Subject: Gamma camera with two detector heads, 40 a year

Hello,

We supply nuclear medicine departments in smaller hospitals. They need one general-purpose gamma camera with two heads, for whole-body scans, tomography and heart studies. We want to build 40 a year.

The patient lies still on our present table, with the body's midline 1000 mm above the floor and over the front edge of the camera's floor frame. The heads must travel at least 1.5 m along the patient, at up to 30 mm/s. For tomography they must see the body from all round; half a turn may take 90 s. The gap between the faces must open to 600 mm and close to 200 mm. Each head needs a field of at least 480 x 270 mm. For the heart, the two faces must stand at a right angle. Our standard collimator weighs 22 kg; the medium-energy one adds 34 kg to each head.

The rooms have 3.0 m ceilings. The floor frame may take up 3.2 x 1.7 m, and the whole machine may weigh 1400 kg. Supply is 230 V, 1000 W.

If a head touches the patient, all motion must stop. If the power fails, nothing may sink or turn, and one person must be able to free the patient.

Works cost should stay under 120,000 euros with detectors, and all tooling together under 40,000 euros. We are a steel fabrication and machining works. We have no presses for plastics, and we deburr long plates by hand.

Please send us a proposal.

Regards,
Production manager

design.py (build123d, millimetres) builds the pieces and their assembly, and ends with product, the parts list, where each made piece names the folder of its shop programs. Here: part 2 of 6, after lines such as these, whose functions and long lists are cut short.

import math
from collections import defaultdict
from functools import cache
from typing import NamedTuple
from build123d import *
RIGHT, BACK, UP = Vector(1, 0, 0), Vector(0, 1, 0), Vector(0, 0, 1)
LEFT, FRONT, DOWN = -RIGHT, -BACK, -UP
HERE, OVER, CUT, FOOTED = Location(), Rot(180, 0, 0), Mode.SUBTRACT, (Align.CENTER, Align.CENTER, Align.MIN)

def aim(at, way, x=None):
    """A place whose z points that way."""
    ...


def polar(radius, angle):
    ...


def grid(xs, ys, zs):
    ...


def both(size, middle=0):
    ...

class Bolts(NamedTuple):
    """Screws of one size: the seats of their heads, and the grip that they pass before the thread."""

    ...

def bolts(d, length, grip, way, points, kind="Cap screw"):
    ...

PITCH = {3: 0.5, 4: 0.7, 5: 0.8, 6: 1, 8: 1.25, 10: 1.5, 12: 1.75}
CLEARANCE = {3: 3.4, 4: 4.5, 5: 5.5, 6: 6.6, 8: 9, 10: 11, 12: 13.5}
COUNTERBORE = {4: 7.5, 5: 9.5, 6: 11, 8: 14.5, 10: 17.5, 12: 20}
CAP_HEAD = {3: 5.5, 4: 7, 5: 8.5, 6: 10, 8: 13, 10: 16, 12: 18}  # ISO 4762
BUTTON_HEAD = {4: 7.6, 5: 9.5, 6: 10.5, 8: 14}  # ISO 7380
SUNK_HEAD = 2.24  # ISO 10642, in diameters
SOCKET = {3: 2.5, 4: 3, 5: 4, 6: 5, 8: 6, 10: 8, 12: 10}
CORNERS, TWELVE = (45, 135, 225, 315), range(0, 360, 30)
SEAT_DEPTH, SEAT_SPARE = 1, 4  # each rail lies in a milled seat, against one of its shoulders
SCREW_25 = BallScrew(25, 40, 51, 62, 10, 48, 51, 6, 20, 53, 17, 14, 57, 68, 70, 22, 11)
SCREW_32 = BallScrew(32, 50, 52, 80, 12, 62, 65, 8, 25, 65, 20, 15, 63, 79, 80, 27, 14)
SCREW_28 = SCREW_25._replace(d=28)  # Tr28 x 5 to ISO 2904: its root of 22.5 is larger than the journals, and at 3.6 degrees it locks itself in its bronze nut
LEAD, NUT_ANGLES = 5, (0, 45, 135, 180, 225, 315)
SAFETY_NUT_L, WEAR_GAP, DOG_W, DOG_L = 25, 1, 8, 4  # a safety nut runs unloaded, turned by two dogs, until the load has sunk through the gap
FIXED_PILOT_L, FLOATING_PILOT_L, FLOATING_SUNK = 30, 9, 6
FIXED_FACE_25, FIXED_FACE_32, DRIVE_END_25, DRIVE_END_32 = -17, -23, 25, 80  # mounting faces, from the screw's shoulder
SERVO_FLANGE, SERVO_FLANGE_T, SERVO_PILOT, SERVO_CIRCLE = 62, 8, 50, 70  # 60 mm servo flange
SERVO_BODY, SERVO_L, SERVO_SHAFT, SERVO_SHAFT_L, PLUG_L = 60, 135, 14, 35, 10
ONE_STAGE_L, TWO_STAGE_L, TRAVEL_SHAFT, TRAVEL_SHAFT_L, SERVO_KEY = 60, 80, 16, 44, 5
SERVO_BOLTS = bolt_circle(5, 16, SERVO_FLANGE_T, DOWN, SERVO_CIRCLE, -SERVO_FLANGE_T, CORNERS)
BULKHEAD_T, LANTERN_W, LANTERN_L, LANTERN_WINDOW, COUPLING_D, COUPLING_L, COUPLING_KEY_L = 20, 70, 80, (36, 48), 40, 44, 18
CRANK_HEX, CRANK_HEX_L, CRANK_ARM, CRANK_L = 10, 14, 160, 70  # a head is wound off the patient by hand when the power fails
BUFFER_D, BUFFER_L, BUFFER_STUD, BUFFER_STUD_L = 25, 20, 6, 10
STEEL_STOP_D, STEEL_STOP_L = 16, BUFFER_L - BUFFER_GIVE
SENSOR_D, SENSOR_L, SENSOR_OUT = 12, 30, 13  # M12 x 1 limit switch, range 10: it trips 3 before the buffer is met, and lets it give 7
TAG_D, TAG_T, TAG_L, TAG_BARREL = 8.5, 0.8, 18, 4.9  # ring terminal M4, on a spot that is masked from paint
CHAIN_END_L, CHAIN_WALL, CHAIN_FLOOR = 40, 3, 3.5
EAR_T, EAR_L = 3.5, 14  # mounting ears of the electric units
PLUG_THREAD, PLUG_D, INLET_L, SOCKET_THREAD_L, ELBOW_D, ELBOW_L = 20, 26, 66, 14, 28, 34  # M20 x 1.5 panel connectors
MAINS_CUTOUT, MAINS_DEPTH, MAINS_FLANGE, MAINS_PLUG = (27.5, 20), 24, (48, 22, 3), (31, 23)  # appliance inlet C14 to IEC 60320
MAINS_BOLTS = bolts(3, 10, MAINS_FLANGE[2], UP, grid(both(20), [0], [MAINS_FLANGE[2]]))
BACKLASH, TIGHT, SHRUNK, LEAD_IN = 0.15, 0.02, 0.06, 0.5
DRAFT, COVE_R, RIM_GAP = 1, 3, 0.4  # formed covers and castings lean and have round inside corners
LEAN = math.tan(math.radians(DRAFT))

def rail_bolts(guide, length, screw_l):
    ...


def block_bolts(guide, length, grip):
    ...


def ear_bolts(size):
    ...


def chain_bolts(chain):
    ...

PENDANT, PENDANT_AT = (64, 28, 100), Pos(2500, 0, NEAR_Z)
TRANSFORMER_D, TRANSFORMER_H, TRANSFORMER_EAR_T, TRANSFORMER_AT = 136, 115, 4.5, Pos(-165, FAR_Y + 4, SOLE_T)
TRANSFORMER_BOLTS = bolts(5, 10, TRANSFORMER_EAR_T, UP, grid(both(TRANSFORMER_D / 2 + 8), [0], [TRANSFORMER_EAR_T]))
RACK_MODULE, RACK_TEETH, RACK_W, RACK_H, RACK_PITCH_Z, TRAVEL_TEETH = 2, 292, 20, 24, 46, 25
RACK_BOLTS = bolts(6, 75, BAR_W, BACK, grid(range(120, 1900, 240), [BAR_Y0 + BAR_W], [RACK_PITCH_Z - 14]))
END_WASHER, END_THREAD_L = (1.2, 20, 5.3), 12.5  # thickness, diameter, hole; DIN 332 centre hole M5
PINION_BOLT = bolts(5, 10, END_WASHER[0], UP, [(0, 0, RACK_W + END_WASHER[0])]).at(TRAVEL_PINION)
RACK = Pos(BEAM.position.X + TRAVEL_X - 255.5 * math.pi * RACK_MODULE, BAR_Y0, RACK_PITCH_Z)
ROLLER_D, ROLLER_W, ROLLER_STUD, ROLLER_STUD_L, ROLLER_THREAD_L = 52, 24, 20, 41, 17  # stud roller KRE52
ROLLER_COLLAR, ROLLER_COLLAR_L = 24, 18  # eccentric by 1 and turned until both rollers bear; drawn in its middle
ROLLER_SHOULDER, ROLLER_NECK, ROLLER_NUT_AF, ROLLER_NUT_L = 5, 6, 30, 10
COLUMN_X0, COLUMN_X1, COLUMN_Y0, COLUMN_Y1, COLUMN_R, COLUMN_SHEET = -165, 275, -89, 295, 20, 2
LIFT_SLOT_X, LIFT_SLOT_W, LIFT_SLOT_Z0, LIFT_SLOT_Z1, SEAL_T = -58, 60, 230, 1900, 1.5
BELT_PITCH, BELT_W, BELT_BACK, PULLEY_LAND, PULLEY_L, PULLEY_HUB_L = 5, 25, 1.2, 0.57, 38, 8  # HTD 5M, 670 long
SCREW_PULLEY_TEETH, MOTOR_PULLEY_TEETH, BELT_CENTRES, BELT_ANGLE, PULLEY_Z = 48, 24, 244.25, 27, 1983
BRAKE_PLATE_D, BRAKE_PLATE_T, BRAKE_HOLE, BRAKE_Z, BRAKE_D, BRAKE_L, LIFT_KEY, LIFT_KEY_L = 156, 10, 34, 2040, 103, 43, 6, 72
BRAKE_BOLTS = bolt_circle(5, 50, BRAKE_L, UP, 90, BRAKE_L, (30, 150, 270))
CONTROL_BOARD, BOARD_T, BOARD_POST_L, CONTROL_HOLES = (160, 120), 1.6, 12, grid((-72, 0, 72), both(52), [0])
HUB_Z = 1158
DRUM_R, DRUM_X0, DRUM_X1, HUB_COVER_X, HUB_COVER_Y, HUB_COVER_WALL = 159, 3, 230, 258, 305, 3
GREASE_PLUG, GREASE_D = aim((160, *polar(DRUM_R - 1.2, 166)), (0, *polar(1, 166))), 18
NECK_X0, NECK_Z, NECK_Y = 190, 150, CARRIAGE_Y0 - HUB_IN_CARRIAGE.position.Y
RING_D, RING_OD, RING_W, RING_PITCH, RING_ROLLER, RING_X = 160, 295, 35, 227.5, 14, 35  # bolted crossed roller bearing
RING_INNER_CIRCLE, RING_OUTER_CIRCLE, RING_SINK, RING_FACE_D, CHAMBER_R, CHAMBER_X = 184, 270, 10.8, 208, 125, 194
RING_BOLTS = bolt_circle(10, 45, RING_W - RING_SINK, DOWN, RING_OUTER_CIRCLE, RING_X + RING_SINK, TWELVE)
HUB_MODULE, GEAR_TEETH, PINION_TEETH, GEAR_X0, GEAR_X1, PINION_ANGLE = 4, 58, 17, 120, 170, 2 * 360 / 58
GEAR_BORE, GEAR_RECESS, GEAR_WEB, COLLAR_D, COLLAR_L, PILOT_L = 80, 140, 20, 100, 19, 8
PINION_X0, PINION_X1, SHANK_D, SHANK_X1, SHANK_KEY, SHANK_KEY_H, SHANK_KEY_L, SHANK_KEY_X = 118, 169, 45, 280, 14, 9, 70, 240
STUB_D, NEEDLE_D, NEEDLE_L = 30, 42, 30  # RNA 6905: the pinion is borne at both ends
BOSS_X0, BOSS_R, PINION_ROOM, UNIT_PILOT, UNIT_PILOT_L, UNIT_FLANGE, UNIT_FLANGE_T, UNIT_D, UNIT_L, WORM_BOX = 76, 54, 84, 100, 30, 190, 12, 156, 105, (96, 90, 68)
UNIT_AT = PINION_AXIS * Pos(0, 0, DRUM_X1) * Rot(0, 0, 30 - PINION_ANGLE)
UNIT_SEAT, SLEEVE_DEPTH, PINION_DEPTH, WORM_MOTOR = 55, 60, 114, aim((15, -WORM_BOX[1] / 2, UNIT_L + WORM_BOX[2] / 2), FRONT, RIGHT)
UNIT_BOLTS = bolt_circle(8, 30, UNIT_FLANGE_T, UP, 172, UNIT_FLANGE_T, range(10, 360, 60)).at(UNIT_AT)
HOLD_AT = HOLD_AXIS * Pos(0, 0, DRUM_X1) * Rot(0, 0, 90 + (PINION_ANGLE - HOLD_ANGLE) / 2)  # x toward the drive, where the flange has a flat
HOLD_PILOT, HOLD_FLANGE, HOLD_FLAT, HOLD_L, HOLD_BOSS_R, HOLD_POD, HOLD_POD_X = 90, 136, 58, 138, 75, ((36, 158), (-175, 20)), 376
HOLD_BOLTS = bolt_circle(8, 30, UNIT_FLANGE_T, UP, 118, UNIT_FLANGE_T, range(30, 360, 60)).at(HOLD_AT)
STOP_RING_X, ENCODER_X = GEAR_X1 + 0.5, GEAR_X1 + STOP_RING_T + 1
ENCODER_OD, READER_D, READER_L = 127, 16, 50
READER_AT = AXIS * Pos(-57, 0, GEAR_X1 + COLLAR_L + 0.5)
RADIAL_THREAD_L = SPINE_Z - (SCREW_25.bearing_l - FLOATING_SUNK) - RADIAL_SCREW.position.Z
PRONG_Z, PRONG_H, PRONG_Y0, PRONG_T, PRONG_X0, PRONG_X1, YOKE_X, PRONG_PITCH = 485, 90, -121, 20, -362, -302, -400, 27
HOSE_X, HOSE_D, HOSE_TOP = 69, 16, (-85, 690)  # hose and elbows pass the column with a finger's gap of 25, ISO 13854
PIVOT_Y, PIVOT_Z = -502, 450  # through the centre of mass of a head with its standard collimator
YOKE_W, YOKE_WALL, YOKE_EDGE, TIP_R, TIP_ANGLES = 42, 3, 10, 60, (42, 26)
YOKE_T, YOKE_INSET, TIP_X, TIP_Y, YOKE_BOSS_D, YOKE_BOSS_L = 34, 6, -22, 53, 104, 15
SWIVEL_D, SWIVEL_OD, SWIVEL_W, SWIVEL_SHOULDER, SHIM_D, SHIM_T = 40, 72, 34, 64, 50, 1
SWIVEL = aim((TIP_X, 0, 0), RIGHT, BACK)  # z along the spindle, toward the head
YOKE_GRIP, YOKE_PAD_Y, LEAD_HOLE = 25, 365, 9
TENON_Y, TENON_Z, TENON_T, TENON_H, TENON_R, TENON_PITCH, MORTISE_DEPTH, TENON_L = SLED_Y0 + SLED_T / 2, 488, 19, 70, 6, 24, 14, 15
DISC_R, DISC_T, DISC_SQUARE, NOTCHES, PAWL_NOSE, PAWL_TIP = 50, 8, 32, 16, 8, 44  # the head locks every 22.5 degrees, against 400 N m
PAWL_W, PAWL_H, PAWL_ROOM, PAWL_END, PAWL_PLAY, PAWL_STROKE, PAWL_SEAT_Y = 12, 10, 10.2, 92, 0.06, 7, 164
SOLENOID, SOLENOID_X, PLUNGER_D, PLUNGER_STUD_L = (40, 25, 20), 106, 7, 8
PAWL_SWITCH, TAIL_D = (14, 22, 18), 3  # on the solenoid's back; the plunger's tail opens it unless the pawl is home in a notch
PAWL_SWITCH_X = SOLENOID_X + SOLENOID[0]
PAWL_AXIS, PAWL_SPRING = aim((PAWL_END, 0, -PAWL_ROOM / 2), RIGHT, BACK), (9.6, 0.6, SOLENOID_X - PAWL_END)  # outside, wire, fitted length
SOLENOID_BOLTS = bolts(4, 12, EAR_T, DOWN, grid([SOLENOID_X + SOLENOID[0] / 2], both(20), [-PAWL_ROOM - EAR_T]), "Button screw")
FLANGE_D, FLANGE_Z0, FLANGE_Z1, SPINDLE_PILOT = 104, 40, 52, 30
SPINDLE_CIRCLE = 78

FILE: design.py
# Four stacks of disc springs in the flange press a friction ring on the yoke with 2860 N. Its 42 N m keep a freed head still, bare (21 N m) or with the rated collimator (37 N m)
DRAG_Z, DRAG_T = YOKE_BOSS_L - TIP_X, 2.5
DRAG_SPRING, DRAG_DISCS, DRAG_L = (20, 10.2, 0.8), 13, FLANGE_Z1 - DRAG_Z - DRAG_T  # DIN 2093 B20: outside, inside, thickness; a stack is 17.55 long when free
DRAG_SPRINGS = [Pos(*polar(SPINDLE_CIRCLE / 2, angle), DRAG_Z + DRAG_T) for angle in (30, 150, 210, 330)]
PAWL_FREE = 22  # its spring's free length
YOKE_POST_D, YOKE_POST_L = 18, YOKE_W - YOKE_WALL - YOKE_T
SWIVEL_OUT, SWIVEL_IN, PIN_D, PIN_L, PIN_R, GROOVE_W, GROOVE_Z = 90, 45, 8, 20, 44, 10, 31
PIN_AT = Pos(*polar(PIN_R, SWIVEL_OUT), FLANGE_Z1 - PIN_L)  # runs in the yoke's groove, whose ends stop the swivel


def prong_screws(side):
    return bolts(10, 40, YOKE_GRIP, LEFT, grid([YOKE_X - YOKE_GRIP], [PRONG_Y0 + PRONG_T / 2], both(PRONG_PITCH, side * PRONG_Z)))


def tenon_screws(side):
    return bolts(10, 40, YOKE_GRIP - MORTISE_DEPTH, LEFT, grid([YOKE_X - YOKE_GRIP], [TENON_Y], [side * TENON_Z + k * TENON_PITCH for k in (-1, 0, 1)]))


def yoke_at(side):
    return Pos(YOKE_X, PIVOT_Y, side * PIVOT_Z)


def pawl_at(side):
    """On the bearing's outer face, with x along the pawl."""
    return Rot(0, 0, side * 360 / NOTCHES)


def yoke_posts(side):
    return [aim((-YOKE_T, y, side * z), LEFT) for y, z in ((180, 60), (300, 64))]


# ---------------------------------------------------------------- heads; origin in the middle of the face, z toward the back
SCAN_DIAMETER, HEAD_X = 680, -167
HEAD_W, HEAD_L, HEAD_H, CROWN_R, HEAD_R, HEAD_WALL = 456, 650, 262, 1170, 12, 3
PAD_H, PAD_R, PAD_WALL, HEAD_Z0, STUD_HOLE = 21, 8, 2, 26, 20  # the pad's whole face lies on a switching mat; the plugs over the studs are left out
PIVOT_H = PIVOT_Z - SCAN_DIAMETER / 2
# collimator, detector and shield
FRAME_Z0, FRAME_Z1, FRAME_W, FRAME_L, WINDOW_W, WINDOW_L, CORE_T = 10, 30, 440, 634, 330, 560, 24
STUD_BOLTS = bolts(8, 30, FRAME_Z1 - FRAME_Z0, DOWN, grid(both(208), both(200), [FRAME_Z0]))
CART_THREAD, CORE_PLAY, CORE_RIM, CORE_RIM_T = 10, 1, 20, 12  # the core's lead rim lies on a ledge of the frame, and shields the crystal's edge
RIM_SCREWS = bolts(5, 20, CORE_RIM_T, UP, grid(both((WINDOW_W + CORE_RIM) / 2), (-200, 0, 200), [FRAME_Z1]), "Sunk screw")
# Four pins enter the collimator's frame, two on each side, and a catch in each holds it level while the screws are out.
# The right pair locates it; the left pair has play, and stands wider, so that the collimator fits one way only
GUIDE_PIN_D, GUIDE_PIN_L, GUIDE_STUD, GUIDE_GROOVE, CATCH_Z, GUIDE_PIN_X, LOOSE_PIN_HOLE = 12, 19, 8, (7.6, 5), 23, 199, 12.5
GUIDE_PINS = [Pos(side * GUIDE_PIN_X, y, FRAME_Z1) for side, half in ((1, 110), (-1, 140)) for y in both(half)]
CATCH_THREAD, CATCH_THREAD_L, CATCH_PIN, CATCH_OUT, CATCH_HEAD_L = 8, 12, 4, 5, 4  # a hexagon key reaches them through the seam between pad and cover
CATCHES = [aim((math.copysign(FRAME_W / 2, pin.position.X), pin.position.Y, CATCH_Z), (pin.position.X, 0, 0), BACK) for pin in GUIDE_PINS]
CONTACT_AT, CONTACT_L = Pos(210, 0, FRAME_Z1), 18  # the pad's loop crosses the parting face on spring contacts
COLLIMATOR_SWITCH_AT = Pos(-CONTACT_AT.position.X, -70, FRAME_Z1)  # on the other side; only a frame that is screwed home presses it
BASE_Z1, BASE_W, BASE_L, TUB_X, TUB_Y, TUB_Z, TUB_SIDE_T, TUB_END_T, LEAD_T, LID_T = 40, 442, 643.4, 203, 314, 205, 12, 8, 10, 5
CAN_SEAT, CAN_SEAT_Z, GASKET_T, GASKET_GAP = (189, 304), BASE_Z1 - 0.5, 3, 2
HOIST_THREADS = bolts(8, TUB_END_T, 0, BACK, grid(both(150), [TUB_Y], [175]))  # for four hoist rings
ROOM_X, ROOM_Y = TUB_X - TUB_SIDE_T, TUB_Y - TUB_END_T
CAN_W, CAN_L, CAN_Z1, CRYSTAL_T, GUIDE_T = 360, 590, 55, 9.5, 8
CAN_BOLTS = bolts(5, 20, CAN_SEAT_Z - FRAME_Z1, DOWN, grid(both(173), (-270, -120, 120, 270), [FRAME_Z1]), "Sunk screw")
TUBE_PITCH, TUBE_ROWS, TUBE_COUNT, TUBE_FACE_L, TUBE_NECK, TUBE_NECK_Z, TUBE_STEM, TUBE_L = 65, 6, 8, 20, 50, (32, 84), 24, 108
TUBE_Z, SLEEVE_T, SPRING_D, SPRING_WIRE, SPRING_L, SPRING_FREE = CAN_Z1 + GUIDE_T, 1, 30, 1.6, 12, 22
TUBE_PLACES = [((row - (TUBE_ROWS - 1) / 2) * TUBE_PITCH * math.sqrt(3) / 2, (k - (TUBE_COUNT - 1) / 2 + (0.25 if row % 2 else -0.25)) * TUBE_PITCH) for row in range(TUBE_ROWS) for k in range(TUBE_COUNT)]
SPRING_Z = TUBE_Z + TUBE_NECK_Z[1] + 2 * SLEEVE_T
PRESS_Z, PRESS_T = SPRING_Z + SPRING_L, 4
POST_PLACES = [(side * 173, side * k * TUBE_PITCH) for side in (1, -1) for k in (-3.75, 0.25, 3.25)]
SOCKET_Y = -274
PROP_PLACES = [(side * -47, side * k * TUBE_PITCH) for side in (1, -1) for k in (-3.25, -1.25, 0.75, 2.75)] + [(x, SOCKET_Y) for x in (-116, -60, 52, 108)]  # more posts under the board's middle and between its sockets
READOUT_Z, READOUT_BOARD, LEAD_SLOT, LEAD_SLOT_X = PRESS_Z + PRESS_T + BOARD_POST_L, (358, 570), (8, 18), -4
LEAD_SOCKET_X, TUBE_ROW_XS = 8, sorted({x for x, _ in TUBE_PLACES})
READOUT_SOCKETS = [(x - 13.4, SOCKET_Y) for x in TUBE_ROW_XS]  # ten pins for each row of tubes
LID_BOLTS = bolts(5, 16, LID_T, UP, grid(both(TUB_X - TUB_SIDE_T / 2), (-240, -80, 80, 240), [TUB_Z + LID_T]), "Button screw")
LID_HOLE, LID_SLOT, LID_CABLE_D, RIBBON = (-150, 0), (26, 30), 2.4, (1.2, 13)  # the slot passes the plugs, and a split grommet shuts it
RIBBON_XS, HIGH_LEAD_X = [2.4 * k - 4 for k in range(TUBE_ROWS)], -8
HOOD, HOOD_T, HOOD_AT = (54, 70, 28), 8, aim((LID_HOLE[0] + 10, 0, TUB_Z + LID_T), UP, BACK)  # lead over the slot, open sideways
LID_HANDLE, LID_HANDLES = (110, 22, 28), [Pos(0, y, TUB_Z + LID_T) for y in both(185)]
PROCESSOR, HIGH_VOLTAGE, BLOWER = (150, 110, 24), (100, 60, 22), (75, 75, 25)
PROCESSOR_AT, HIGH_VOLTAGE_AT, BLOWER_AT = [aim((x, y, TUB_Z + LID_T), UP, BACK) for x, y in ((20, 0), (-85, 100), (140, -90))]
HEAD_COVER_BOLTS = Bolts(4, 12, HEAD_WALL + 0.14, [aim((x, HEAD_L / 2 - 0.09, 35), BACK, (x, 0, 0)) for x in both(185)], "Cover screw").at(HERE, Rot(0, 0, 180))
HEAD_SWIVEL = Pos(YOKE_X - HEAD_X, 0, PIVOT_H) * SWIVEL
SPINDLE_NOTCH, NOTCH_PLATE_T, NOTCH_PLATE_Z, NOTCH_POST_L = 110, 4, 80, 20  # the cover lifts off while the head hangs in its yoke
NOTCH_POSTS = [aim((-TUB_X, y, 50), LEFT) for y in both(42)]
HEAD_ELBOW = aim((HEAD_W / 2 - LEAN * (PIVOT_H - HEAD_Z0), 0, PIVOT_H), (1, 0, LEAN), (-LEAN, 0, 1))
ELBOW_STAND = round(HOSE_X - HEAD_X - HEAD_ELBOW.position.X)
# Each handle folds by a spring into a tray that is sunk in the head's side. Lifting it opens the stop loop and draws the pawl
HANDLE_TRAY, HANDLE_WELL, HANDLE_FLOOR, HANDLE_LIFT = (150, 90, 21), (122, 84), 3, 90
HANDLE_SPAN, HANDLE_REACH, HANDLE_D, HANDLE_PIN, HANDLE_PIN_L = 110, 55, 12, 8, 10
HANDLE_AXIS = aim((0, 1 + HANDLE_D / 2 - HANDLE_WELL[1] / 2, HANDLE_FLOOR + 1 + HANDLE_D / 2), RIGHT, BACK)  # x toward the folded grip
HANDLES = [aim((TUB_X, side * 255, 122), RIGHT, (0, 0, side)) for side in (-1, 1)]
HEAD_TAG = aim((TUB_X, -50, 109), RIGHT, BACK)
HANDLE_BOLTS = bolts(6, 12, HANDLE_FLOOR, UP, grid(both(38), (-28, 4), [HANDLE_FLOOR]), "Button screw")
HEAD_VENTS = grid([HEAD_W / 2], range(-120, 121, 15), [228])


def head_at(side):
    return Pos(HEAD_X, PIVOT_Y, side * SCAN_DIAMETER / 2) * (HERE if side > 0 else OVER)


# ================================================================ features
def block(x, y, z, mode=Mode.ADD):
    with Locations((min(x), min(y), min(z))):
        Box(abs(x[1] - x[0]), abs(y[1] - y[0]), abs(z[1] - z[0]), align=Align.MIN, mode=mode)


def rod(d, z0, z1, places=(HERE,), mode=Mode.ADD):
    with Locations(*[place * Pos(0, 0, min(z0, z1)) for place in places]):
        Cylinder(d / 2, abs(z1 - z0), align=FOOTED, mode=mode)


def bore(d, z0, z1, places=(HERE,)):
    rod(d, z0, z1, places, CUT)


def pilot_bore(d, depth, places=(HERE,)):
    """A locating bore, so deep under each place, with a lead-in."""
    bore(d, -depth, 0, places)
    with Locations(*[place * Pos(0, 0, -LEAD_IN) for place in places]):
        Cone(d / 2, d / 2 + LEAD_IN, LEAD_IN, align=FOOTED, mode=CUT)


def clear(screws, sunk=0):
    """Clearance holes, counterbored so deep."""
    bore(CLEARANCE[screws.d], -screws.grip - 1, 1, screws.seats)
    if sunk:
        bore(COUNTERBORE[screws.d], 0, sunk + 1, screws.seats)
    if screws.kind == "Sunk screw":
        head, hole = SUNK_HEAD * screws.d / 2, CLEARANCE[screws.d] / 2
        with Locations(*[seat * Pos(0, 0, hole - head) for seat in screws.seats]):
            Cone(hole, head, head - hole, align=FOOTED, mode=CUT)


def tap_drill(d):
    return round(d - PITCH[d] + 0.01, 1)


def tap(screws, through=0):
    """Tapped holes: through a wall of that thickness, or blind with room for the tap's lead."""
    pitch = PITCH[screws.d]
    depth = screws.grip + through + 1 if through else screws.length + math.ceil(2 * pitch)
    bore(screws.d, -depth, 1 - screws.grip, screws.seats)
    if not through:
        bore(tap_drill(screws.d), -depth - math.ceil(2 * pitch), -depth, screws.seats)


def reamer_drill(d):
    return round(d) - (0.2 if d < 13 else 0.5)


def ream(pins, lead=0):
    """Blind holes that dowels are pressed into, drilled deeper by the reamer's lead."""
    bore(pins.d - TIGHT, -pins.length - 2, 1 - pins.grip, pins.seats)
    if lead:
        bore(reamer_drill(pins.d), -pins.length - 2 - lead, -pins.length, pins.seats)


def ream_over(pins):
    """A sliding fit over the dowels' free ends. The holes are blind too, so that a pin which comes loose stays shut in."""
    bore(pins.d + TIGHT, -pins.grip - 1, 0.5, pins.seats)
    bore(reamer_drill(pins.d), 0, 2.5, pins.seats)


def studs(places, d=BUFFER_STUD, length=BUFFER_STUD_L):
    return Bolts(d, length, 0, list(places))


def seat(guide, length, places):
    """The milled seat of a profile rail."""
    with Locations(*[place * Pos(0, SEAT_SPARE / 2, 0) for place in places]):
        Box(length, guide.width + SEAT_SPARE, 2 * SEAT_DEPTH, align=FOOTED, mode=CUT)


def outline(corners, plane=Plane.XY):
    """A polygon through (u, v) or (u, v, radius)."""
    with BuildSketch() as sketch:
        with BuildLine():
            Polyline(*[c[:2] for c in corners], close=True)
        make_face()
        for u, v, radius in (c for c in corners if len(c) == 3):
            fillet(sketch.vertices().sort_by_distance((u, v, 0))[0], radius)
    return plane * sketch.sketch


def rounded(x, y, radius, plane=Plane.XY):
    return outline([(x[0], y[0], radius), (x[1], y[0], radius), (x[1], y[1], radius), (x[0], y[1], radius)], plane)


def turned(corners, mode=Mode.ADD):
    """Revolves the corners (radius, z) about z."""
    revolve(outline(corners, Plane.XZ), Axis.Z, mode=mode)


def across(y):
    """The plane at y that has x and z as its axes."""
    return Plane.XZ.offset(-y)


def inset(shape, amount):
    with BuildSketch() as sketch:
        add(shape)
        if abs(amount) > 1e-6:
            offset(amount=-amount, kind=Kind.INTERSECTION)
    return sketch.sketch


def tray(plan, plane, height, edge, wall=0, below=0):
    """A drafted body on that plan with its top edge rounded; with a wall, the room inside it."""
    with BuildPart() as body:
        extrude(plane.offset(-below) * inset(plan, wall - below * LEAN), amount=height - wall + below, taper=DRAFT)
        fillet(body.faces().sort_by(Axis(plane.origin, plane.z_dir))[-1].edges(), edge - wall)
    return body.part


def shell(body, wall):
    add(body())
    add(body(wall, 1), mode=CUT)


def gear_outline(module, teeth):
    """Involute teeth of 20 degrees, one of them on +x."""
    pitch = module * teeth / 2
    base, tip, root = pitch * math.cos(math.radians(20)), pitch + module, pitch - 1.25 * module
    involute = lambda r: math.tan(math.acos(base / r)) - math.acos(base / r)
    half = lambda r: math.degrees((math.pi * module - BACKLASH) / (4 * pitch) + involute(pitch) - involute(max(r, base)))
    start, fillet_r = max(base, root), 0.38 * module * (base > root)
    neck = half(root) * start / (root + fillet_r)
    foot = neck + math.degrees(0.85 * fillet_r / root)
    flank = [start + (tip - start) * k for k in (0, 0.08, 0.25, 0.5, 0.75, 1)]
    with BuildLine(mode=Mode.PRIVATE) as tooth:
        for side in (-1, 1):
            Spline(*[polar(r, side * half(r)) for r in flank])
            if start > root:
                Line(polar(root + fillet_r, side * neck), polar(start, side * half(start)))
                RadiusArc(polar(root + fillet_r, side * neck), polar(root, side * foot), side * fillet_r)
        ThreePointArc(polar(tip, -half(tip)), (tip, 0), polar(tip, half(tip)))
        ThreePointArc(polar(root, foot), polar(root, 180 / teeth), polar(root, 360 / teeth - foot))
    wheel = Face(Wire([edge.rotate(Axis.Z, k * 360 / teeth) for k in range(teeth) for edge in tooth.edges()]))
    return wheel if wheel.normal_at().Z > 0 else -wheel


def keyway_top(d, key):
    return d / 2 + 0.4 * key + 0.3


def keyway(d, key, z0, z1):
    """DIN 6885 keyway in a hub, toward +x."""
    block((0, keyway_top(d, key)), both(key / 2), (z0, z1), CUT)


# ================================================================ bought parts
@cache
def make_screw(kind, d, length):
    r, tip = d / 2, min(0.12 * d, 0.6)
    shank = [(0, -length), (r - tip, -length), (r, tip - length)]
    if kind == "Cap screw":
        top, head = d, [(r, 0), (CAP_HEAD[d] / 2, 0), (CAP_HEAD[d] / 2, d)]
    elif kind == "Sunk screw":
        top, head = 0, [(r, r - SUNK_HEAD * r), (SUNK_HEAD * r, 0)]
    elif kind == "Set screw":
        top, head = 0, [(r, 0)]
    else:
        top, head = 0.55 * d, [(r, 0), (BUTTON_HEAD[d] / 2, 0), (BUTTON_HEAD[d] / 2, 0.1 * d), (0.39 * BUTTON_HEAD[d], 0.35 * d), (0.41 * d, 0.55 * d)]
    with BuildPart() as screw:
        turned([*shank, *head, (0, top)])
        with BuildSketch(Plane.XY.offset(top)):
            RegularPolygon({"Cap screw": SOCKET[d], "Set screw": d / 2}.get(kind, 0.62 * d) / 2, 6, major_radius=False)
        extrude(amount=-(0.55 if kind == "Cap screw" else 0.35) * d, mode=CUT)
    return screw.part


def rail_section(guide, play=0.0):
    w, n, h = guide.width / 2 + play, guide.waist / 2 + play, guide.height
    side = [(w, -play), (w, 0.45 * h), (n, 0.58 * h), (n, 0.68 * h), (w, 0.8 * h), (w, h + play)]
    return outline(side + [(-y, z) for y, z in side[::-1]], Plane.YZ)


def make_rail(guide, length):
    holes = rail_bolts(guide, length, 0)
    with BuildPart() as rail:
        extrude(rail_section(guide), amount=length / 2, both=True)
        clear(holes, guide.sink)
    return rail.part


@cache
def make_guide_block(guide):
    with BuildPart() as carriage:
        block(both(guide.steel_l / 2), both(guide.block_w / 2), (guide.gap, guide.top))
        block(both(guide.block_l / 2), both(guide.block_w / 2 - 1), (guide.gap, guide.top - 2))  # end caps with wipers
        extrude(rail_section(guide, 0.15), amount=guide.block_l, both=True, mode=CUT)
        bore(guide.screw, -guide.deep, 0, block_bolts(guide, 0, 0).seats)
    return carriage.part


def make_ball_screw(size, thread_l, drive_l, key=SERVO_KEY, key_l=COUPLING_KEY_L):
    r, j, e, far = size.d / 2, (size.journal + TIGHT) / 2, (size.drive_d + TIGHT) / 2, thread_l + size.bearing_l + 2
    end = -size.journal_l - drive_l
    with BuildPart() as screw:
        turned([(0, end), (e - 0.5, end), (e, end + 0.5), (e, -size.journal_l), (j, -size.journal_l), (j, 0), (r, 0), (r, thread_l), (j, thread_l), (j, far - 0.5), (j - 0.5, far), (0, far)])
        block((e - 0.6 * key, e + 1), both(key / 2), both(key_l / 2, end + drive_l / 2), CUT)
    return screw.part


def make_lead_screw():
    with BuildPart() as screw:
        add(make_ball_screw(SCREW_28, RADIAL_THREAD_L, DRIVE_END_25))
        with BuildSketch(screw.faces().sort_by(Axis.Z)[-1]):  # socket for the hand crank
            RegularPolygon(CRANK_HEX / 2 + 0.05, 6, major_radius=False)
        extrude(amount=-CRANK_HEX_L, mode=CUT)
    return screw.part


def make_hand_crank():
    with BuildPart() as crank:
        rod(25, 0, 6, [Pos(CRANK_ARM / 2, 0, 0)])  # magnet
        rod(9, -4, CRANK_ARM, [aim((0, 0, 10), RIGHT)])
        rod(18, -6, CRANK_L, [aim((CRANK_ARM, 0, 10), FRONT)])
        with BuildSketch(Plane((0, -6, 10), z_dir=BACK)):
            RegularPolygon(CRANK_HEX / 2, 6, major_radius=False)
        extrude(amount=CRANK_L + 6)
    return crank.part


@cache
def make_ball_nut(size, safety_nut=None):
    with BuildPart() as nut:
        rod(size.flange_d, -size.flange_t, 0)
        block(both(size.flange_d), both(size.flats / 2), (-size.flange_t, 0), Mode.INTERSECT)
        rod(size.nut_d - 0.02, 0, size.nut_l - size.flange_t)
        bore(size.d + 0.4, -size.flange_t, size.nut_l)
        bore(CLEARANCE[size.screw], -size.flange_t, 0, [Pos(*polar(size.circle / 2, a)) for a in NUT_ANGLES])
        if safety_nut:
            with Locations(safety_nut):  # slots for its dogs
                Box(DOG_W + 0.05, size.nut_d, 2 * (DOG_L + 2 * WEAR_GAP), mode=CUT)
    return nut.part


@cache
def make_safety_nut(size):
    with BuildPart() as nut:
        rod(size.nut_d - 2, -DOG_L, WEAR_GAP + SAFETY_NUT_L)
        for side in (1, -1):
            block((side * DOG_W / 2, side * size.nut_d), both(size.nut_d), (-DOG_L, WEAR_GAP), CUT)
        bore(size.d + 0.4, -DOG_L, WEAR_GAP + SAFETY_NUT_L)
    return nut.part


def ball_rows(size, middles, play=0.0):
    """The inner rings' outline, each row of balls drawn as a ridge."""
    r = size.journal / 2 + 5 + play
    return [p for z in middles for p in ((r, z - 4), (r + 4, z), (r, z + 4))]


def support_flange(size, z0, z1):
    rod(size.unit_circle + 2.3 * size.screw, z0, z1)
    block(both(size.square / 2), both(size.square / 2), (z0, z1), Mode.INTERSECT)
    bore(CLEARANCE[size.screw], z0, z1, [Pos(*polar(size.unit_circle / 2, a)) for a in CORNERS])


@cache
def make_fixed_support(size, face, flange_way):
    """FK unit: the flange stands on the mounting face, the pilot points the other way."""
    r = size.journal / 2 + 5.05
    with BuildPart() as housing:
        support_flange(size, face, face + flange_way * size.fixed_t)
        rod(size.pilot - 0.02, face, face - flange_way * FIXED_PILOT_L)
        turned([(0, -60), (r, -60), *ball_rows(size, (-26, -12), 0.05), (r, 10), (0, 10)], CUT)
    return housing.part


@cache
def make_fixed_rings(size):
    r, j = size.journal / 2 + 5, size.journal / 2
    with BuildPart() as rings:
        turned([(j, -size.journal_l), (r, -size.journal_l), *ball_rows(size, (-26, -12)), (r, 0), (j, 0)])
    return rings.part


@cache
def make_floating_support(size):
    r = size.journal / 2 + 5.05
    with BuildPart() as housing:
        support_flange(size, 0, size.floating_t)
        rod(size.pilot - 0.02, -FLOATING_PILOT_L, 0)
        turned([(0, -20), (r, -20), *ball_rows(size, [1], 0.05), (r, 20), (0, 20)], CUT)
    return housing.part


@cache
def make_floating_ring(size):
    r, j, end = size.journal / 2 + 5, size.journal / 2, size.bearing_l - FLOATING_SUNK
    with BuildPart() as ring:
        turned([(j, -FLOATING_SUNK), (r, -FLOATING_SUNK), *ball_rows(size, [1]), (r, end), (j, end)])
    return ring.part


def servo_body(plane, length):
    """Motor, brake and encoder, with one keyed socket for them all at the far end."""
    with BuildPart() as body:
        with BuildSketch(plane):
            RegularPolygon(SERVO_BODY / 2, 8, major_radius=False, rotation=22.5)
        extrude(amount=length - 25)
        rod(SERVO_BODY - 6, length - 25, length, [plane.location])
        rod(16, length, length + PLUG_L, [plane.location])
    return body.part


@cache
def make_servo(gear_l, shaft=SERVO_SHAFT):
    start = max(gear_l, SERVO_FLANGE_T)
    with BuildPart() as case:
        extrude(rounded(both(SERVO_FLANGE / 2), both(SERVO_FLANGE / 2), 4), amount=-SERVO_FLANGE_T)
        rod(SERVO_PILOT - 0.02, 0, 3)
        rod(SERVO_BODY - 2, -start, 0)
        add(servo_body(Plane((0, 0, -start), x_dir=RIGHT, z_dir=DOWN), SERVO_L))
        bore(shaft + 0.1, -25, 3)
        clear(SERVO_BOLTS)
    return case.part


@cache
def make_servo_shaft(d=SERVO_SHAFT, length=SERVO_SHAFT_L):
    r = (d + TIGHT) / 2
    with BuildPart() as shaft:
        turned([(0, -25), (r, -25), (r, length - LEAD_IN), (r - LEAD_IN, length), (0, length)])
        block((0, d / 2 + 0.4 * SERVO_KEY), both(SERVO_KEY / 2), (length - 20, length - 2))
        bore(PINION_BOLT.d, length - END_THREAD_L, length)
    return shaft.part


def make_coupling():
    r, hub = COUPLING_D / 2, 15
    with BuildPart() as coupling:
        turned([(0, 0), (r, 0), (r, hub), (r - 4, hub), (r - 4, COUPLING_L - hub), (r, COUPLING_L - hub), (r, COUPLING_L), (0, COUPLING_L)])
        bore(SERVO_SHAFT, 0, COUPLING_L / 2)
        bore(SCREW_25.drive_d, COUPLING_L / 2, COUPLING_L)
        keyway(SERVO_SHAFT, SERVO_KEY, 0, COUPLING_L / 2)
        keyway(SCREW_25.drive_d, SERVO_KEY, COUPLING_L / 2, COUPLING_L)
        for z in ((0, hub - 2), (COUPLING_L - hub + 2, COUPLING_L)):  # clamping slits
            block((-r, 0), both(0.75), z, CUT)
    return coupling.part


def make_rack():
    pitch, lean = math.pi * RACK_MODULE, math.tan(math.radians(20))
    tip, root, half = RACK_MODULE, -1.25 * RACK_MODULE, pitch / 4 - BACKLASH / 4
    teeth = [((k + 0.5) * pitch + u, z) for k in range(RACK_TEETH) for u, z in ((-half + root * lean, root), (-half + tip * lean, tip), (half - tip * lean, tip), (half - root * lean, root))]
    with BuildPart() as rack:
        extrude(outline([(0, tip - RACK_H), (0, root), *teeth, (RACK_TEETH * pitch, root), (RACK_TEETH * pitch, tip - RACK_H)], Plane.XZ), amount=RACK_W, dir=FRONT)
        tap(RACK_BOLTS.at(RACK.inverse()), RACK_W)
    return rack.part


def make_roller_stud():
    r, tip, end = ROLLER_STUD / 2, ROLLER_SHOULDER - ROLLER_STUD_L, ROLLER_NECK + ROLLER_W
    with BuildPart() as stud:
        turned([(0, tip), (r - 1, tip), (r, tip + 1), (r, ROLLER_SHOULDER), (r + 7, ROLLER_SHOULDER), (r + 7, ROLLER_NECK + 2), (r + 3, ROLLER_NECK + 2), (r + 3, end - 2), (r + 7, end - 2), (r + 7, end), (0, end)])
        rod(ROLLER_COLLAR, ROLLER_SHOULDER - ROLLER_COLLAR_L, ROLLER_SHOULDER)
    return stud.part


def make_roller():
    r, end = ROLLER_STUD / 2 + 0.03, ROLLER_NECK + ROLLER_W
    with BuildPart() as roller:
        turned([(r + 7, ROLLER_NECK), (ROLLER_D / 2, ROLLER_NECK), (ROLLER_D / 2, end), (r + 7, end), (r + 7, end - 2.05), (r + 3, end - 2.05), (r + 3, ROLLER_NECK + 2.05), (r + 7, ROLLER_NECK + 2.05)])
    return roller.part


@cache
def make_nut(d, flats, length):
    with BuildPart() as nut:
        with BuildSketch():
            RegularPolygon(flats / 2, 6, major_radius=False)
            Circle(d / 2, mode=CUT)
        extrude(amount=length)
    return nut.part


@cache
def make_buffer(d=BUFFER_D, stud=BUFFER_STUD, stud_l=BUFFER_STUD_L):
    with BuildPart() as buffer:
        turned([(0, -stud_l), (stud / 2, -stud_l), (stud / 2, 0), (d / 2, 0), (d / 2, BUFFER_L, 4), (0, BUFFER_L)])
    return buffer.part


@cache
def make_steel_stop():
    with BuildPart() as stop:
        with BuildSketch():
            RegularPolygon(STEEL_STOP_D / 2, 6)
        extrude(amount=STEEL_STOP_L)
        rod(BUFFER_STUD, -BUFFER_STUD_L, 0)
    return stop.part


@cache
def make_chain_end(chain):
    with BuildPart() as bracket:
        block(both(CHAIN_END_L / 2), both(chain.width / 2), (0, chain.height))
        block(both(CHAIN_END_L / 2), both(chain.width / 2 - CHAIN_WALL), (CHAIN_FLOOR, chain.height), CUT)
        clear(chain_bolts(chain))
    return bracket.part


@cache
def make_limit_switch():
    with BuildPart() as switch:
        rod(SENSOR_D, SENSOR_OUT - SENSOR_L, SENSOR_OUT)
        with BuildSketch():
            RegularPolygon(8.5, 6, major_radius=False)
        extrude(amount=4)
    return switch.part


@cache
def make_standoff(length, stud_l=6):
    with BuildPart() as post:
        with BuildSketch():
            RegularPolygon(3.5, 6, major_radius=False)
        extrude(amount=length)
        rod(4, -stud_l, 0)
        bore(4, length - min(length - 0.5, 9), length)
    return post.part


def make_spacer(length, d=12, hole=6.4):
    """A spacer or a washer."""
    with BuildPart() as spacer:
        rod(d, 0, length)
        bore(hole, 0, length)
    return spacer.part


def make_grommet(hole, wall, blind=False):
    r, lip, barb = hole / 2, 1.5, 1
    with BuildPart() as grommet:
        turned([(r - 3, 2 * lip), (r + lip, 2 * lip), (r + lip, 0), (r, 0), (r, -wall), (r + barb, -wall), (r, -wall - 2 * lip), (r - 3, -wall - 2 * lip)])
        if blind:
            rod(hole, lip, 2 * lip)
    return grommet.part


@cache
def make_dowel(d, length):
    """ISO 8734: a lead on the end that goes in first."""
    r = d / 2
    with BuildPart() as pin:
        turned([(0, -length), (0.9 * r, -length), (r, 0.2 * d - length), (r, 0, 0.08 * d), (0, 0)])
    return pin.part


@cache
def make_diamond_pin(d, length, proud):
    """The second pin of a pair. Its free end bears on two lands, and is relieved along x, toward the first pin."""
    r, land = d / 2, 0.15 * d
    with BuildPart() as pin:
        turned([(0, -length), (0.9 * r, -length), (r, 0.2 * d - length), (r, -proud), (r - TIGHT, -proud), (r - TIGHT, 0, 0.08 * d), (0, 0)])
        for side in (1, -1):
            extrude(outline([(side * u, v) for u, v in ((land, r), (d, r), (d, -r), (land, -r), (0.8 * r, 0))], Plane.XY.offset(-proud)), amount=proud, dir=UP, mode=CUT)
    return pin.part


@cache
def make_earth_tag():
    with BuildPart() as tag:
        rod(TAG_D, 0, TAG_T)
        block((0, TAG_L / 2), both(1.7), (0, TAG_T))
        rod(TAG_BARREL, 7.5, TAG_L, [aim((0, 0, 2.5), RIGHT)])
        bore(4.3, 0, TAG_T)
    return tag.part


def make_slot_seal(side):
    """A soft lip that closes half of the column's slot."""
    face, edge, fold = COLUMN_Y0 + COLUMN_SHEET, LIFT_SLOT_W / 2 + 14, (DRUM_X1 - NECK_X0) / 2 + 0.5
    flat = [(edge, 0), (fold, 0), (0.5, 2), (0.6, 2 + SEAL_T), (fold + SEAL_T, SEAL_T), (edge, SEAL_T)]
    folded = [(edge, 0), (fold, 0), (fold, fold), (fold + SEAL_T, fold), (fold + SEAL_T, SEAL_T), (edge, SEAL_T)]
    heights = (LIFT_SLOT_Z0 - 10, *sorted((*both(NECK_Z + 20, HUB_Z), *both(NECK_Z + 90, HUB_Z))), LIFT_SLOT_Z1 + 10)
    with BuildPart() as seal:  # it folds inward wherever the neck passes
        loft([outline([(LIFT_SLOT_X + side * u, face + v) for u, v in section], Plane.XY.offset(z)) for section, z in zip((flat, flat, folded, folded, flat, flat), heights)], ruled=True)
    return seal.part


def make_key(width, length):
    with BuildPart() as key:
        block((-0.6 * width, 0.4 * width), both(width / 2), both(length / 2))
    return key.part

@cache
def make_unit(size):
    """An electric unit in its case, with mounting ears and a row of terminals along one side."""
    length, width, height = size
    with BuildPart() as unit:
        block(both(length / 2), both(width / 2), (0, height))
        block(both(length / 2 + EAR_L), both(width / 2 - 6), (0, EAR_T))
        block(both(length / 2 - 3), (width / 2 - 12, width / 2), (height / 2, height), CUT)
        with Locations((0, -6, height)), GridLocations(10, 1, int(length // 14), 1):  # cooling ribs
            Box(4, width - 24, 4, mode=CUT)
        clear(ear_bolts(size))
    return unit.part


def make_blower():
    length, width, height = BLOWER
    with BuildPart() as blower:
        rod(length, 0, height)
        block((0, length / 2), (-width / 2, 0), (0, height))
        block(both(length / 2 + EAR_L), both(8), (0, EAR_T))
        bore(0.65 * length, 4, height)
        block((3, length / 2 - 3), (-width / 2, 0), (4, height - 3), CUT)
        rod(0.35 * length, 4, height - 2)
        clear(ear_bolts(BLOWER))
    return blower.part


def make_transformer():
    with BuildPart() as toroid:
        turned([(0, 0), (TRANSFORMER_D / 2, 0), (TRANSFORMER_D / 2, TRANSFORMER_H, 16), (0, TRANSFORMER_H)])
        block(both(TRANSFORMER_D / 2 + 16), both(15), (0, TRANSFORMER_EAR_T))
        clear(TRANSFORMER_BOLTS)
    return toroid.part


def mains_cutout(play=0):
    return rounded(*[both((size - play) / 2) for size in MAINS_CUTOUT], 3)


def make_mains_inlet():
    length, width, thick = MAINS_FLANGE
    with BuildPart() as inlet:
        extrude(mains_cutout(0.4), amount=-MAINS_DEPTH)
        extrude(rounded(both(length / 2), both(width / 2), 5), amount=thick)
        extrude(rounded(*[both(size / 2) for size in MAINS_PLUG], 4, Plane.XY.offset(thick)), amount=36)
        turned([(0, thick), (9, thick), (9, 45), (7, INLET_L), (0, INLET_L)])
        clear(MAINS_BOLTS)
    return inlet.part


def make_round_inlet(thread, plug):
    with BuildPart() as socket:
        turned([(0, -SOCKET_THREAD_L), (thread / 2, -SOCKET_THREAD_L), (thread / 2, 0), (plug / 2, 0), (plug / 2, 42), (plug / 2 - 4, 50), (plug / 2 - 6, INLET_L), (0, INLET_L)])
    return socket.part


def make_cord_gland():
    with BuildPart() as gland:
        turned([(3.5, -8), (SENSOR_D / 2, -8), (SENSOR_D / 2, 0), (8.5, 0), (8.5, 14), (6, 20), (3.5, 20)])
    return gland.part


def lid_slot(grow, z):
    return rounded(both(LID_SLOT[0] / 2 + grow, LID_HOLE[0]), both(LID_SLOT[1] / 2 + grow, LID_HOLE[1]), 4 + grow, Plane.XY.offset(z))


def make_lid_gland():
    low, high, lip = TUB_Z - LEAD_T, TUB_Z + LID_T, 2
    with BuildPart() as gland:  # keeps the light out where the flat cables and the high voltage lead enter the shield
        extrude(lid_slot(0, low), amount=high - low)
        for z in (low - lip, high):
            extrude(lid_slot(lip, z), amount=lip)
        for x in RIBBON_XS:
            block(both(RIBBON[0] / 2, LID_HOLE[0] + x), both(RIBBON[1] / 2, LID_HOLE[1]), (0, HEAD_H), CUT)
        bore(LID_CABLE_D, 0, HEAD_H, [Pos(LID_HOLE[0] + HIGH_LEAD_X, LID_HOLE[1])])
    return gland.part


def make_lid_gasket():
    with BuildPart() as tape:  # squeezed by a third between the lid's lead and the linings
        block(both(ROOM_X - 0.5), both(ROOM_Y - 0.5), (TUB_Z - LEAD_T - GASKET_T, TUB_Z - LEAD_T))
        block(both(ROOM_X - LEAD_T), both(ROOM_Y - LEAD_T), (0, TUB_Z), CUT)
    return tape.part


def make_lead_hood():
    length, width, height = HOOD
    with BuildPart() as hood:
        block(both(length / 2), both(width / 2), (0, height))
        block(both(length / 2 + EAR_L), both(10), (0, EAR_T))
        block(both(length / 2 - HOOD_T), (-width / 2, width / 2 - HOOD_T), (0, height - HOOD_T), CUT)
        clear(ear_bolts(HOOD))
    return hood.part


def make_lid_handle():
    length, width, height = LID_HANDLE
    with BuildPart() as handle:
        block(both(length / 2), both(width / 2), (0, height))
        block(both(length / 2 + EAR_L), both(width / 2), (0, EAR_T))
        block(both(length / 2 - EAR_T), both(width / 2), (0, height - EAR_T), CUT)
        clear(ear_bolts(LID_HANDLE))
    return handle.part


@cache
def make_elbow(stand):
    """Angled connector: the hose leaves along +x, so far above the panel."""
    r = HOSE_D / 2 + 0.5
    with BuildPart() as elbow:
        rod(PLUG_THREAD, -10, 0)
        turned([(0, 0), (ELBOW_D / 2, 0), (ELBOW_D / 2, stand + r, 2), (0, stand + r)])
        rod(2 * r - 0.2, 0, ELBOW_L, [aim((0, 0, stand), RIGHT)])
    return elbow.part


def make_elbow_nut():
    with BuildPart() as nut:
        with BuildSketch(Plane.XY.offset(-HEAD_WALL)):
            RegularPolygon(12, 6, major_radius=False)
            Circle(PLUG_THREAD / 2, mode=CUT)
        extrude(amount=-3)
    return nut.part


def make_pendant():
    width, depth, height = PENDANT
    with BuildPart() as pendant:
        extrude(rounded(both(width / 2), both(height / 2), 12, Plane.XZ), amount=depth, dir=FRONT)
        fillet(pendant.faces().sort_by(Axis.Y)[0].edges(), 6)
        rod(10, 0, 2, [aim(p, FRONT) for p in grid((-16, 0, 16), [-depth], (-32, -16, 0))])  # jog keys
        rod(20, 0, 8, [aim((-8, -depth, 26), FRONT)])  # stop button
    return pendant.part


def make_pulley(teeth, shaft, key):
    r = teeth * BELT_PITCH / (2 * math.pi) - PULLEY_LAND
    with BuildPart() as pulley:
        rod(2 * r, PULLEY_HUB_L, PULLEY_L)
        with Locations((0, 0, PULLEY_HUB_L)), PolarLocations(r - 0.5, teeth):
            Cylinder(1.6, PULLEY_L - PULLEY_HUB_L, align=FOOTED, mode=CUT)
        rod(2 * r + 7, 0, 1.5, [Pos(0, 0, PULLEY_HUB_L), Pos(0, 0, PULLEY_L - 1.5)])
        rod(2 * shaft, 0, PULLEY_HUB_L)
        bore(shaft, 0, PULLEY_L)
        keyway(shaft, key, 0, PULLEY_L)
    return pulley.part


def make_belt():
    def loop(grow):
        r1, r2 = (teeth * BELT_PITCH / (2 * math.pi) - PULLEY_LAND + grow for teeth in (SCREW_PULLEY_TEETH, MOTOR_PULLEY_TEETH))
        angle = math.degrees(math.acos((r1 - r2) / BELT_CENTRES))
        (x1, y1), (x2, y2) = polar(r1, angle), polar(r2, angle)
        with BuildSketch() as area:
            with BuildLine():
                ThreePointArc((x1, y1), (-r1, 0), (x1, -y1))
                Line((x1, -y1), (BELT_CENTRES + x2, -y2))
                ThreePointArc((BELT_CENTRES + x2, -y2), (BELT_CENTRES + r2, 0), (BELT_CENTRES + x2, y2))
                Line((BELT_CENTRES + x2, y2), (x1, y1))
            make_face()
        return area.sketch

    with BuildPart() as belt:  # its teeth are left off
        extrude(loop(PULLEY_LAND + BELT_BACK), amount=BELT_W / 2, both=True)
        extrude(loop(0), amount=BELT_W, both=True, mode=CUT)
    return belt.part


def make_lift_brake():
    with BuildPart() as body:
        turned([(39, 0), (BRAKE_D / 2, 0), (BRAKE_D / 2, BRAKE_L, 2), (15.1, BRAKE_L), (15.1, 7), (39, 7)])
        clear(BRAKE_BOLTS)
    return body.part


def make_lift_brake_disc():
    r = SCREW_32.drive_d / 2 + TIGHT
    with BuildPart() as disc:
        turned([(r, 0.1), (38, 0.1), (38, 7), (15, 7), (15, 20), (r, 20)])
        keyway(SCREW_32.drive_d, LIFT_KEY, 0, 20)
    return disc.part


def make_hub_outer_ring():
    p, h, c = RING_PITCH / 2 + 0.25, 0.7 * RING_ROLLER, RING_W / 2
    with BuildPart() as ring:
        turned([(p, 0), (RING_OD / 2, 0), (RING_OD / 2, RING_W - 1.5), (RING_OD / 2 - 1.5, RING_W), (p, RING_W), (p, c + h), (p + h, c), (p, c - h)])
        clear(RING_BOLTS.at(Pos(0, 0, -RING_X)), RING_SINK)
    return ring.part


def make_hub_inner_ring():
    p, h, c = RING_PITCH / 2, 0.7 * RING_ROLLER, RING_W / 2
    with BuildPart() as ring:  # the row of crossed rollers is drawn as one ridge
        turned([(RING_D / 2, 0), (p - 0.25, 0), (p - 0.25, c - h), (p, c - h), (p + h, c), (p, c + h), (p - 0.25, c + h), (p - 0.25, RING_W), (RING_D / 2, RING_W)])
        bore(10, 0, RING_W, [Pos(*polar(RING_INNER_CIRCLE / 2, a)) for a in TWELVE])
    return ring.part


def make_rotation_motor():
    width, depth, thick = WORM_BOX
    with BuildPart() as case:
        turned([(0, -UNIT_PILOT_L), (UNIT_PILOT / 2 - 0.01, -UNIT_PILOT_L), (UNIT_PILOT / 2 - 0.01, 0), (UNIT_FLANGE / 2, 0), (UNIT_FLANGE / 2, UNIT_FLANGE_T), (UNIT_D / 2, UNIT_FLANGE_T), (UNIT_D / 2, UNIT_L, 6), (0, UNIT_L)])
        extrude(rounded(both(width / 2), both(depth / 2), 12, Plane.XY.offset(UNIT_L)), amount=thick)
        add(servo_body(Plane(WORM_MOTOR), SERVO_L - 15))
        bore(70.06, -UNIT_PILOT_L, SLEEVE_DEPTH)
        clear(UNIT_BOLTS.at(UNIT_AT.inverse()))
    return case.part


def make_arm_brake():
    r, gears = BRAKE_D / 2, HOLD_L - BRAKE_L
    with BuildPart() as case:
        turned([(0, -UNIT_PILOT_L), (HOLD_PILOT / 2 - 0.01, -UNIT_PILOT_L), (HOLD_PILOT / 2 - 0.01, 0), (HOLD_FLANGE / 2, 0), (HOLD_FLANGE / 2, UNIT_FLANGE_T), (r, UNIT_FLANGE_T),
                (r, gears - 3), (r - 4, gears - 3), (r - 4, gears), (r, gears), (r, HOLD_L, 8), (0, HOLD_L)])
        block((HOLD_FLAT, HOLD_FLANGE), both(HOLD_FLANGE), (0, UNIT_FLANGE_T), CUT)
        bore(70.06, -UNIT_PILOT_L, SLEEVE_DEPTH)
        clear(HOLD_BOLTS.at(HOLD_AT.inverse()))
    return case.part


def make_rotation_sleeve():
    with BuildPart() as sleeve:
        rod(70, DRUM_X1 - UNIT_PILOT_L - 2, DRUM_X1 + SLEEVE_DEPTH)
        bore(SHANK_D, 0, SHANK_X1)
        block((0, SHANK_D / 2 - 0.4 * SHANK_KEY + SHANK_KEY_H + 0.3), both(SHANK_KEY / 2), (0, SHANK_X1), CUT)  # keyway for a flat key
    return sleeve.part


def make_needle_bearing():
    with BuildPart() as bearing:  # its needles run on the pinion's hardened stub
        rod(NEEDLE_D + TIGHT, -PINION_DEPTH - NEEDLE_L, -PINION_DEPTH)
        bore(STUB_D + 2 * TIGHT, -PINION_DEPTH - NEEDLE_L, -PINION_DEPTH)
    return bearing.part


def make_encoder_ring():
    with BuildPart() as ring:
        rod(ENCODER_OD, ENCODER_X, GEAR_X1 + COLLAR_L)
        bore(COLLAR_D, ENCODER_X, GEAR_X1 + COLLAR_L)
    return ring.part


def make_encoder_reader():
    face = DRUM_X1 - READER_AT.position.X
    with BuildPart() as reader:
        rod(READER_D, 0, READER_L)
        with BuildSketch(Plane.XY.offset(face)):
            RegularPolygon(11, 6, major_radius=False)
        extrude(amount=4)
    return reader.part


def make_grease_plug():
    with BuildPart() as plug:
        turned([(0, -10), (GREASE_D / 2, -10), (GREASE_D / 2, 0.3), (GREASE_D / 2 + 3, 0.3), (GREASE_D / 2 + 1, 2.5), (0, 2.5)])
    return plug.part


def taper_rows(play):
    r = SWIVEL_D / 2 + play
    return [(r + 9, 0), (r + 9, 2), (r + 12, 3), (r + 8, 14), (r + 5, 14), (r + 5, SWIVEL_W - 14), (r + 8, SWIVEL_W - 14), (r + 12, SWIVEL_W - 3), (r + 9, SWIVEL_W - 2), (r + 9, SWIVEL_W)]


def make_swivel_cup():
    with BuildPart() as cup:
        turned([*taper_rows(0.05), ((SWIVEL_OD + TIGHT) / 2, SWIVEL_W), ((SWIVEL_OD + TIGHT) / 2, 0)])
    return cup.part


def make_swivel_cones():
    with BuildPart() as cones:  # each row of rollers is drawn as one ridge
        turned([*taper_rows(0), (SWIVEL_D / 2, SWIVEL_W), (SWIVEL_D / 2, 0)])
    return cones.part


def make_disc_stack():
    (outside, inside, thick), rise = DRAG_SPRING, DRAG_L / DRAG_DISCS
    gap = rise - thick
    rim = lambda r, way, first: [p for k in range(first, DRAG_DISCS, 2) for p in ((r, k * rise - gap), (r + way * (outside - inside) / 3, k * rise), (r, k * rise + gap))]
    with BuildPart() as stack:  # the discs lie in turn, rim to rim and bore to bore; drawn as one piece
        turned([(outside / 2, 0), *rim(outside / 2, -1, 1), (outside / 2, DRAG_L - gap), (inside / 2, DRAG_L), *rim(inside / 2, 1, 2)[::-1], (inside / 2, gap)])
    return stack.part


PLUNGER_L = SOLENOID_X + SOLENOID[0] / 2 - PAWL_END


def make_solenoid():
    length, width, height = SOLENOID
    with BuildPart() as frame:
        block((SOLENOID_X, SOLENOID_X + length), both(width / 2), both(height / 2, -PAWL_ROOM / 2))
        block(both(7, SOLENOID_X + length / 2), both(width / 2 + EAR_L), (-PAWL_ROOM - EAR_T, -PAWL_ROOM))
        bore(PLUNGER_D + 0.1, 0, PLUNGER_L + PAWL_STROKE, [PAWL_AXIS])
        bore(TAIL_D + 0.4, 0, PAWL_SWITCH_X - PAWL_END, [PAWL_AXIS])
        clear(SOLENOID_BOLTS)
    return frame.part


def make_pawl_switch():
    length, width, height = PAWL_SWITCH
    with BuildPart() as switch:
        block((PAWL_SWITCH_X, PAWL_SWITCH_X + length), both(width / 2), both(height / 2, -PAWL_ROOM / 2))
        bore(TAIL_D + 0.4, 0, PAWL_SWITCH_X - PAWL_END + PAWL_STROKE + 1, [PAWL_AXIS])
    return switch.part


def make_plunger():
    with BuildPart() as plunger:
        rod(PLUNGER_D, 0, PLUNGER_L, [PAWL_AXIS])
        rod(4, -PLUNGER_STUD_L, 0, [PAWL_AXIS])
        rod(TAIL_D, 0, PAWL_SWITCH_X - PAWL_END, [PAWL_AXIS])
    return plunger.part


def make_lead_side():
    with BuildPart() as lining:
        block((ROOM_X - LEAD_T, ROOM_X), both(ROOM_Y - 0.5), (BASE_Z1, TUB_Z - LEAD_T - GASKET_GAP))
    return lining.part


def make_lead_end():
    with BuildPart() as lining:
        block(both(ROOM_X - LEAD_T - 0.2), (ROOM_Y - LEAD_T, ROOM_Y), (BASE_Z1, TUB_Z - LEAD_T - GASKET_GAP))
    return lining.part


def make_lead_lid():
    with BuildPart() as lining:
        block(both(ROOM_X - 0.5), both(ROOM_Y - 0.5), (TUB_Z - LEAD_T, TUB_Z))
        extrude(lid_slot(0, TUB_Z), amount=-LEAD_T, mode=CUT)
    return lining.part


def window(margin, z):
    """The detector's window, less a margin."""
    return rounded(both(WINDOW_W / 2 - margin), both(WINDOW_L / 2 - margin), 10 - margin, Plane.XY.offset(z))


def field(margin, z0, z1, mode=Mode.ADD):
    extrude(window(margin, z0), amount=z1 - z0, mode=mode)


def make_crystal_can():
    with BuildPart() as can:
        extrude(rounded(both(CAN_W / 2), both(CAN_L / 2), 6, Plane.XY.offset(CAN_SEAT_Z)), amount=CAN_Z1 - CAN_SEAT_Z)
        field(1, FRAME_Z1 + 1, BASE_Z1)
        field(2, FRAME_Z1 + 2, CAN_Z1, CUT)
        bore(CAN_BOLTS.d, -CAN_BOLTS.length - 2, 0, CAN_BOLTS.seats)
        bore(4, CAN_Z1 - 9, CAN_Z1, [Pos(*p) for p in POST_PLACES])
    return can.part


def make_slab(margin, z0, z1):
    """Crystal, window or light guide."""
    with BuildPart() as slab:
        field(margin, z0, z1)
    return slab.part


def make_tube():
    with BuildPart() as tube:
        with BuildSketch():
            RegularPolygon(TUBE_PITCH / 2 - 0.5, 6, major_radius=False)
        extrude(amount=TUBE_FACE_L)
        turned([(0, TUBE_FACE_L), (TUBE_PITCH / 2 - 2, TUBE_FACE_L), (TUBE_NECK / 2, TUBE_NECK_Z[0]), (TUBE_NECK / 2, TUBE_NECK_Z[1]), (TUBE_STEM / 2, TUBE_NECK_Z[1]), (TUBE_STEM / 2, TUBE_L), (0, TUBE_L)])
    return tube.part
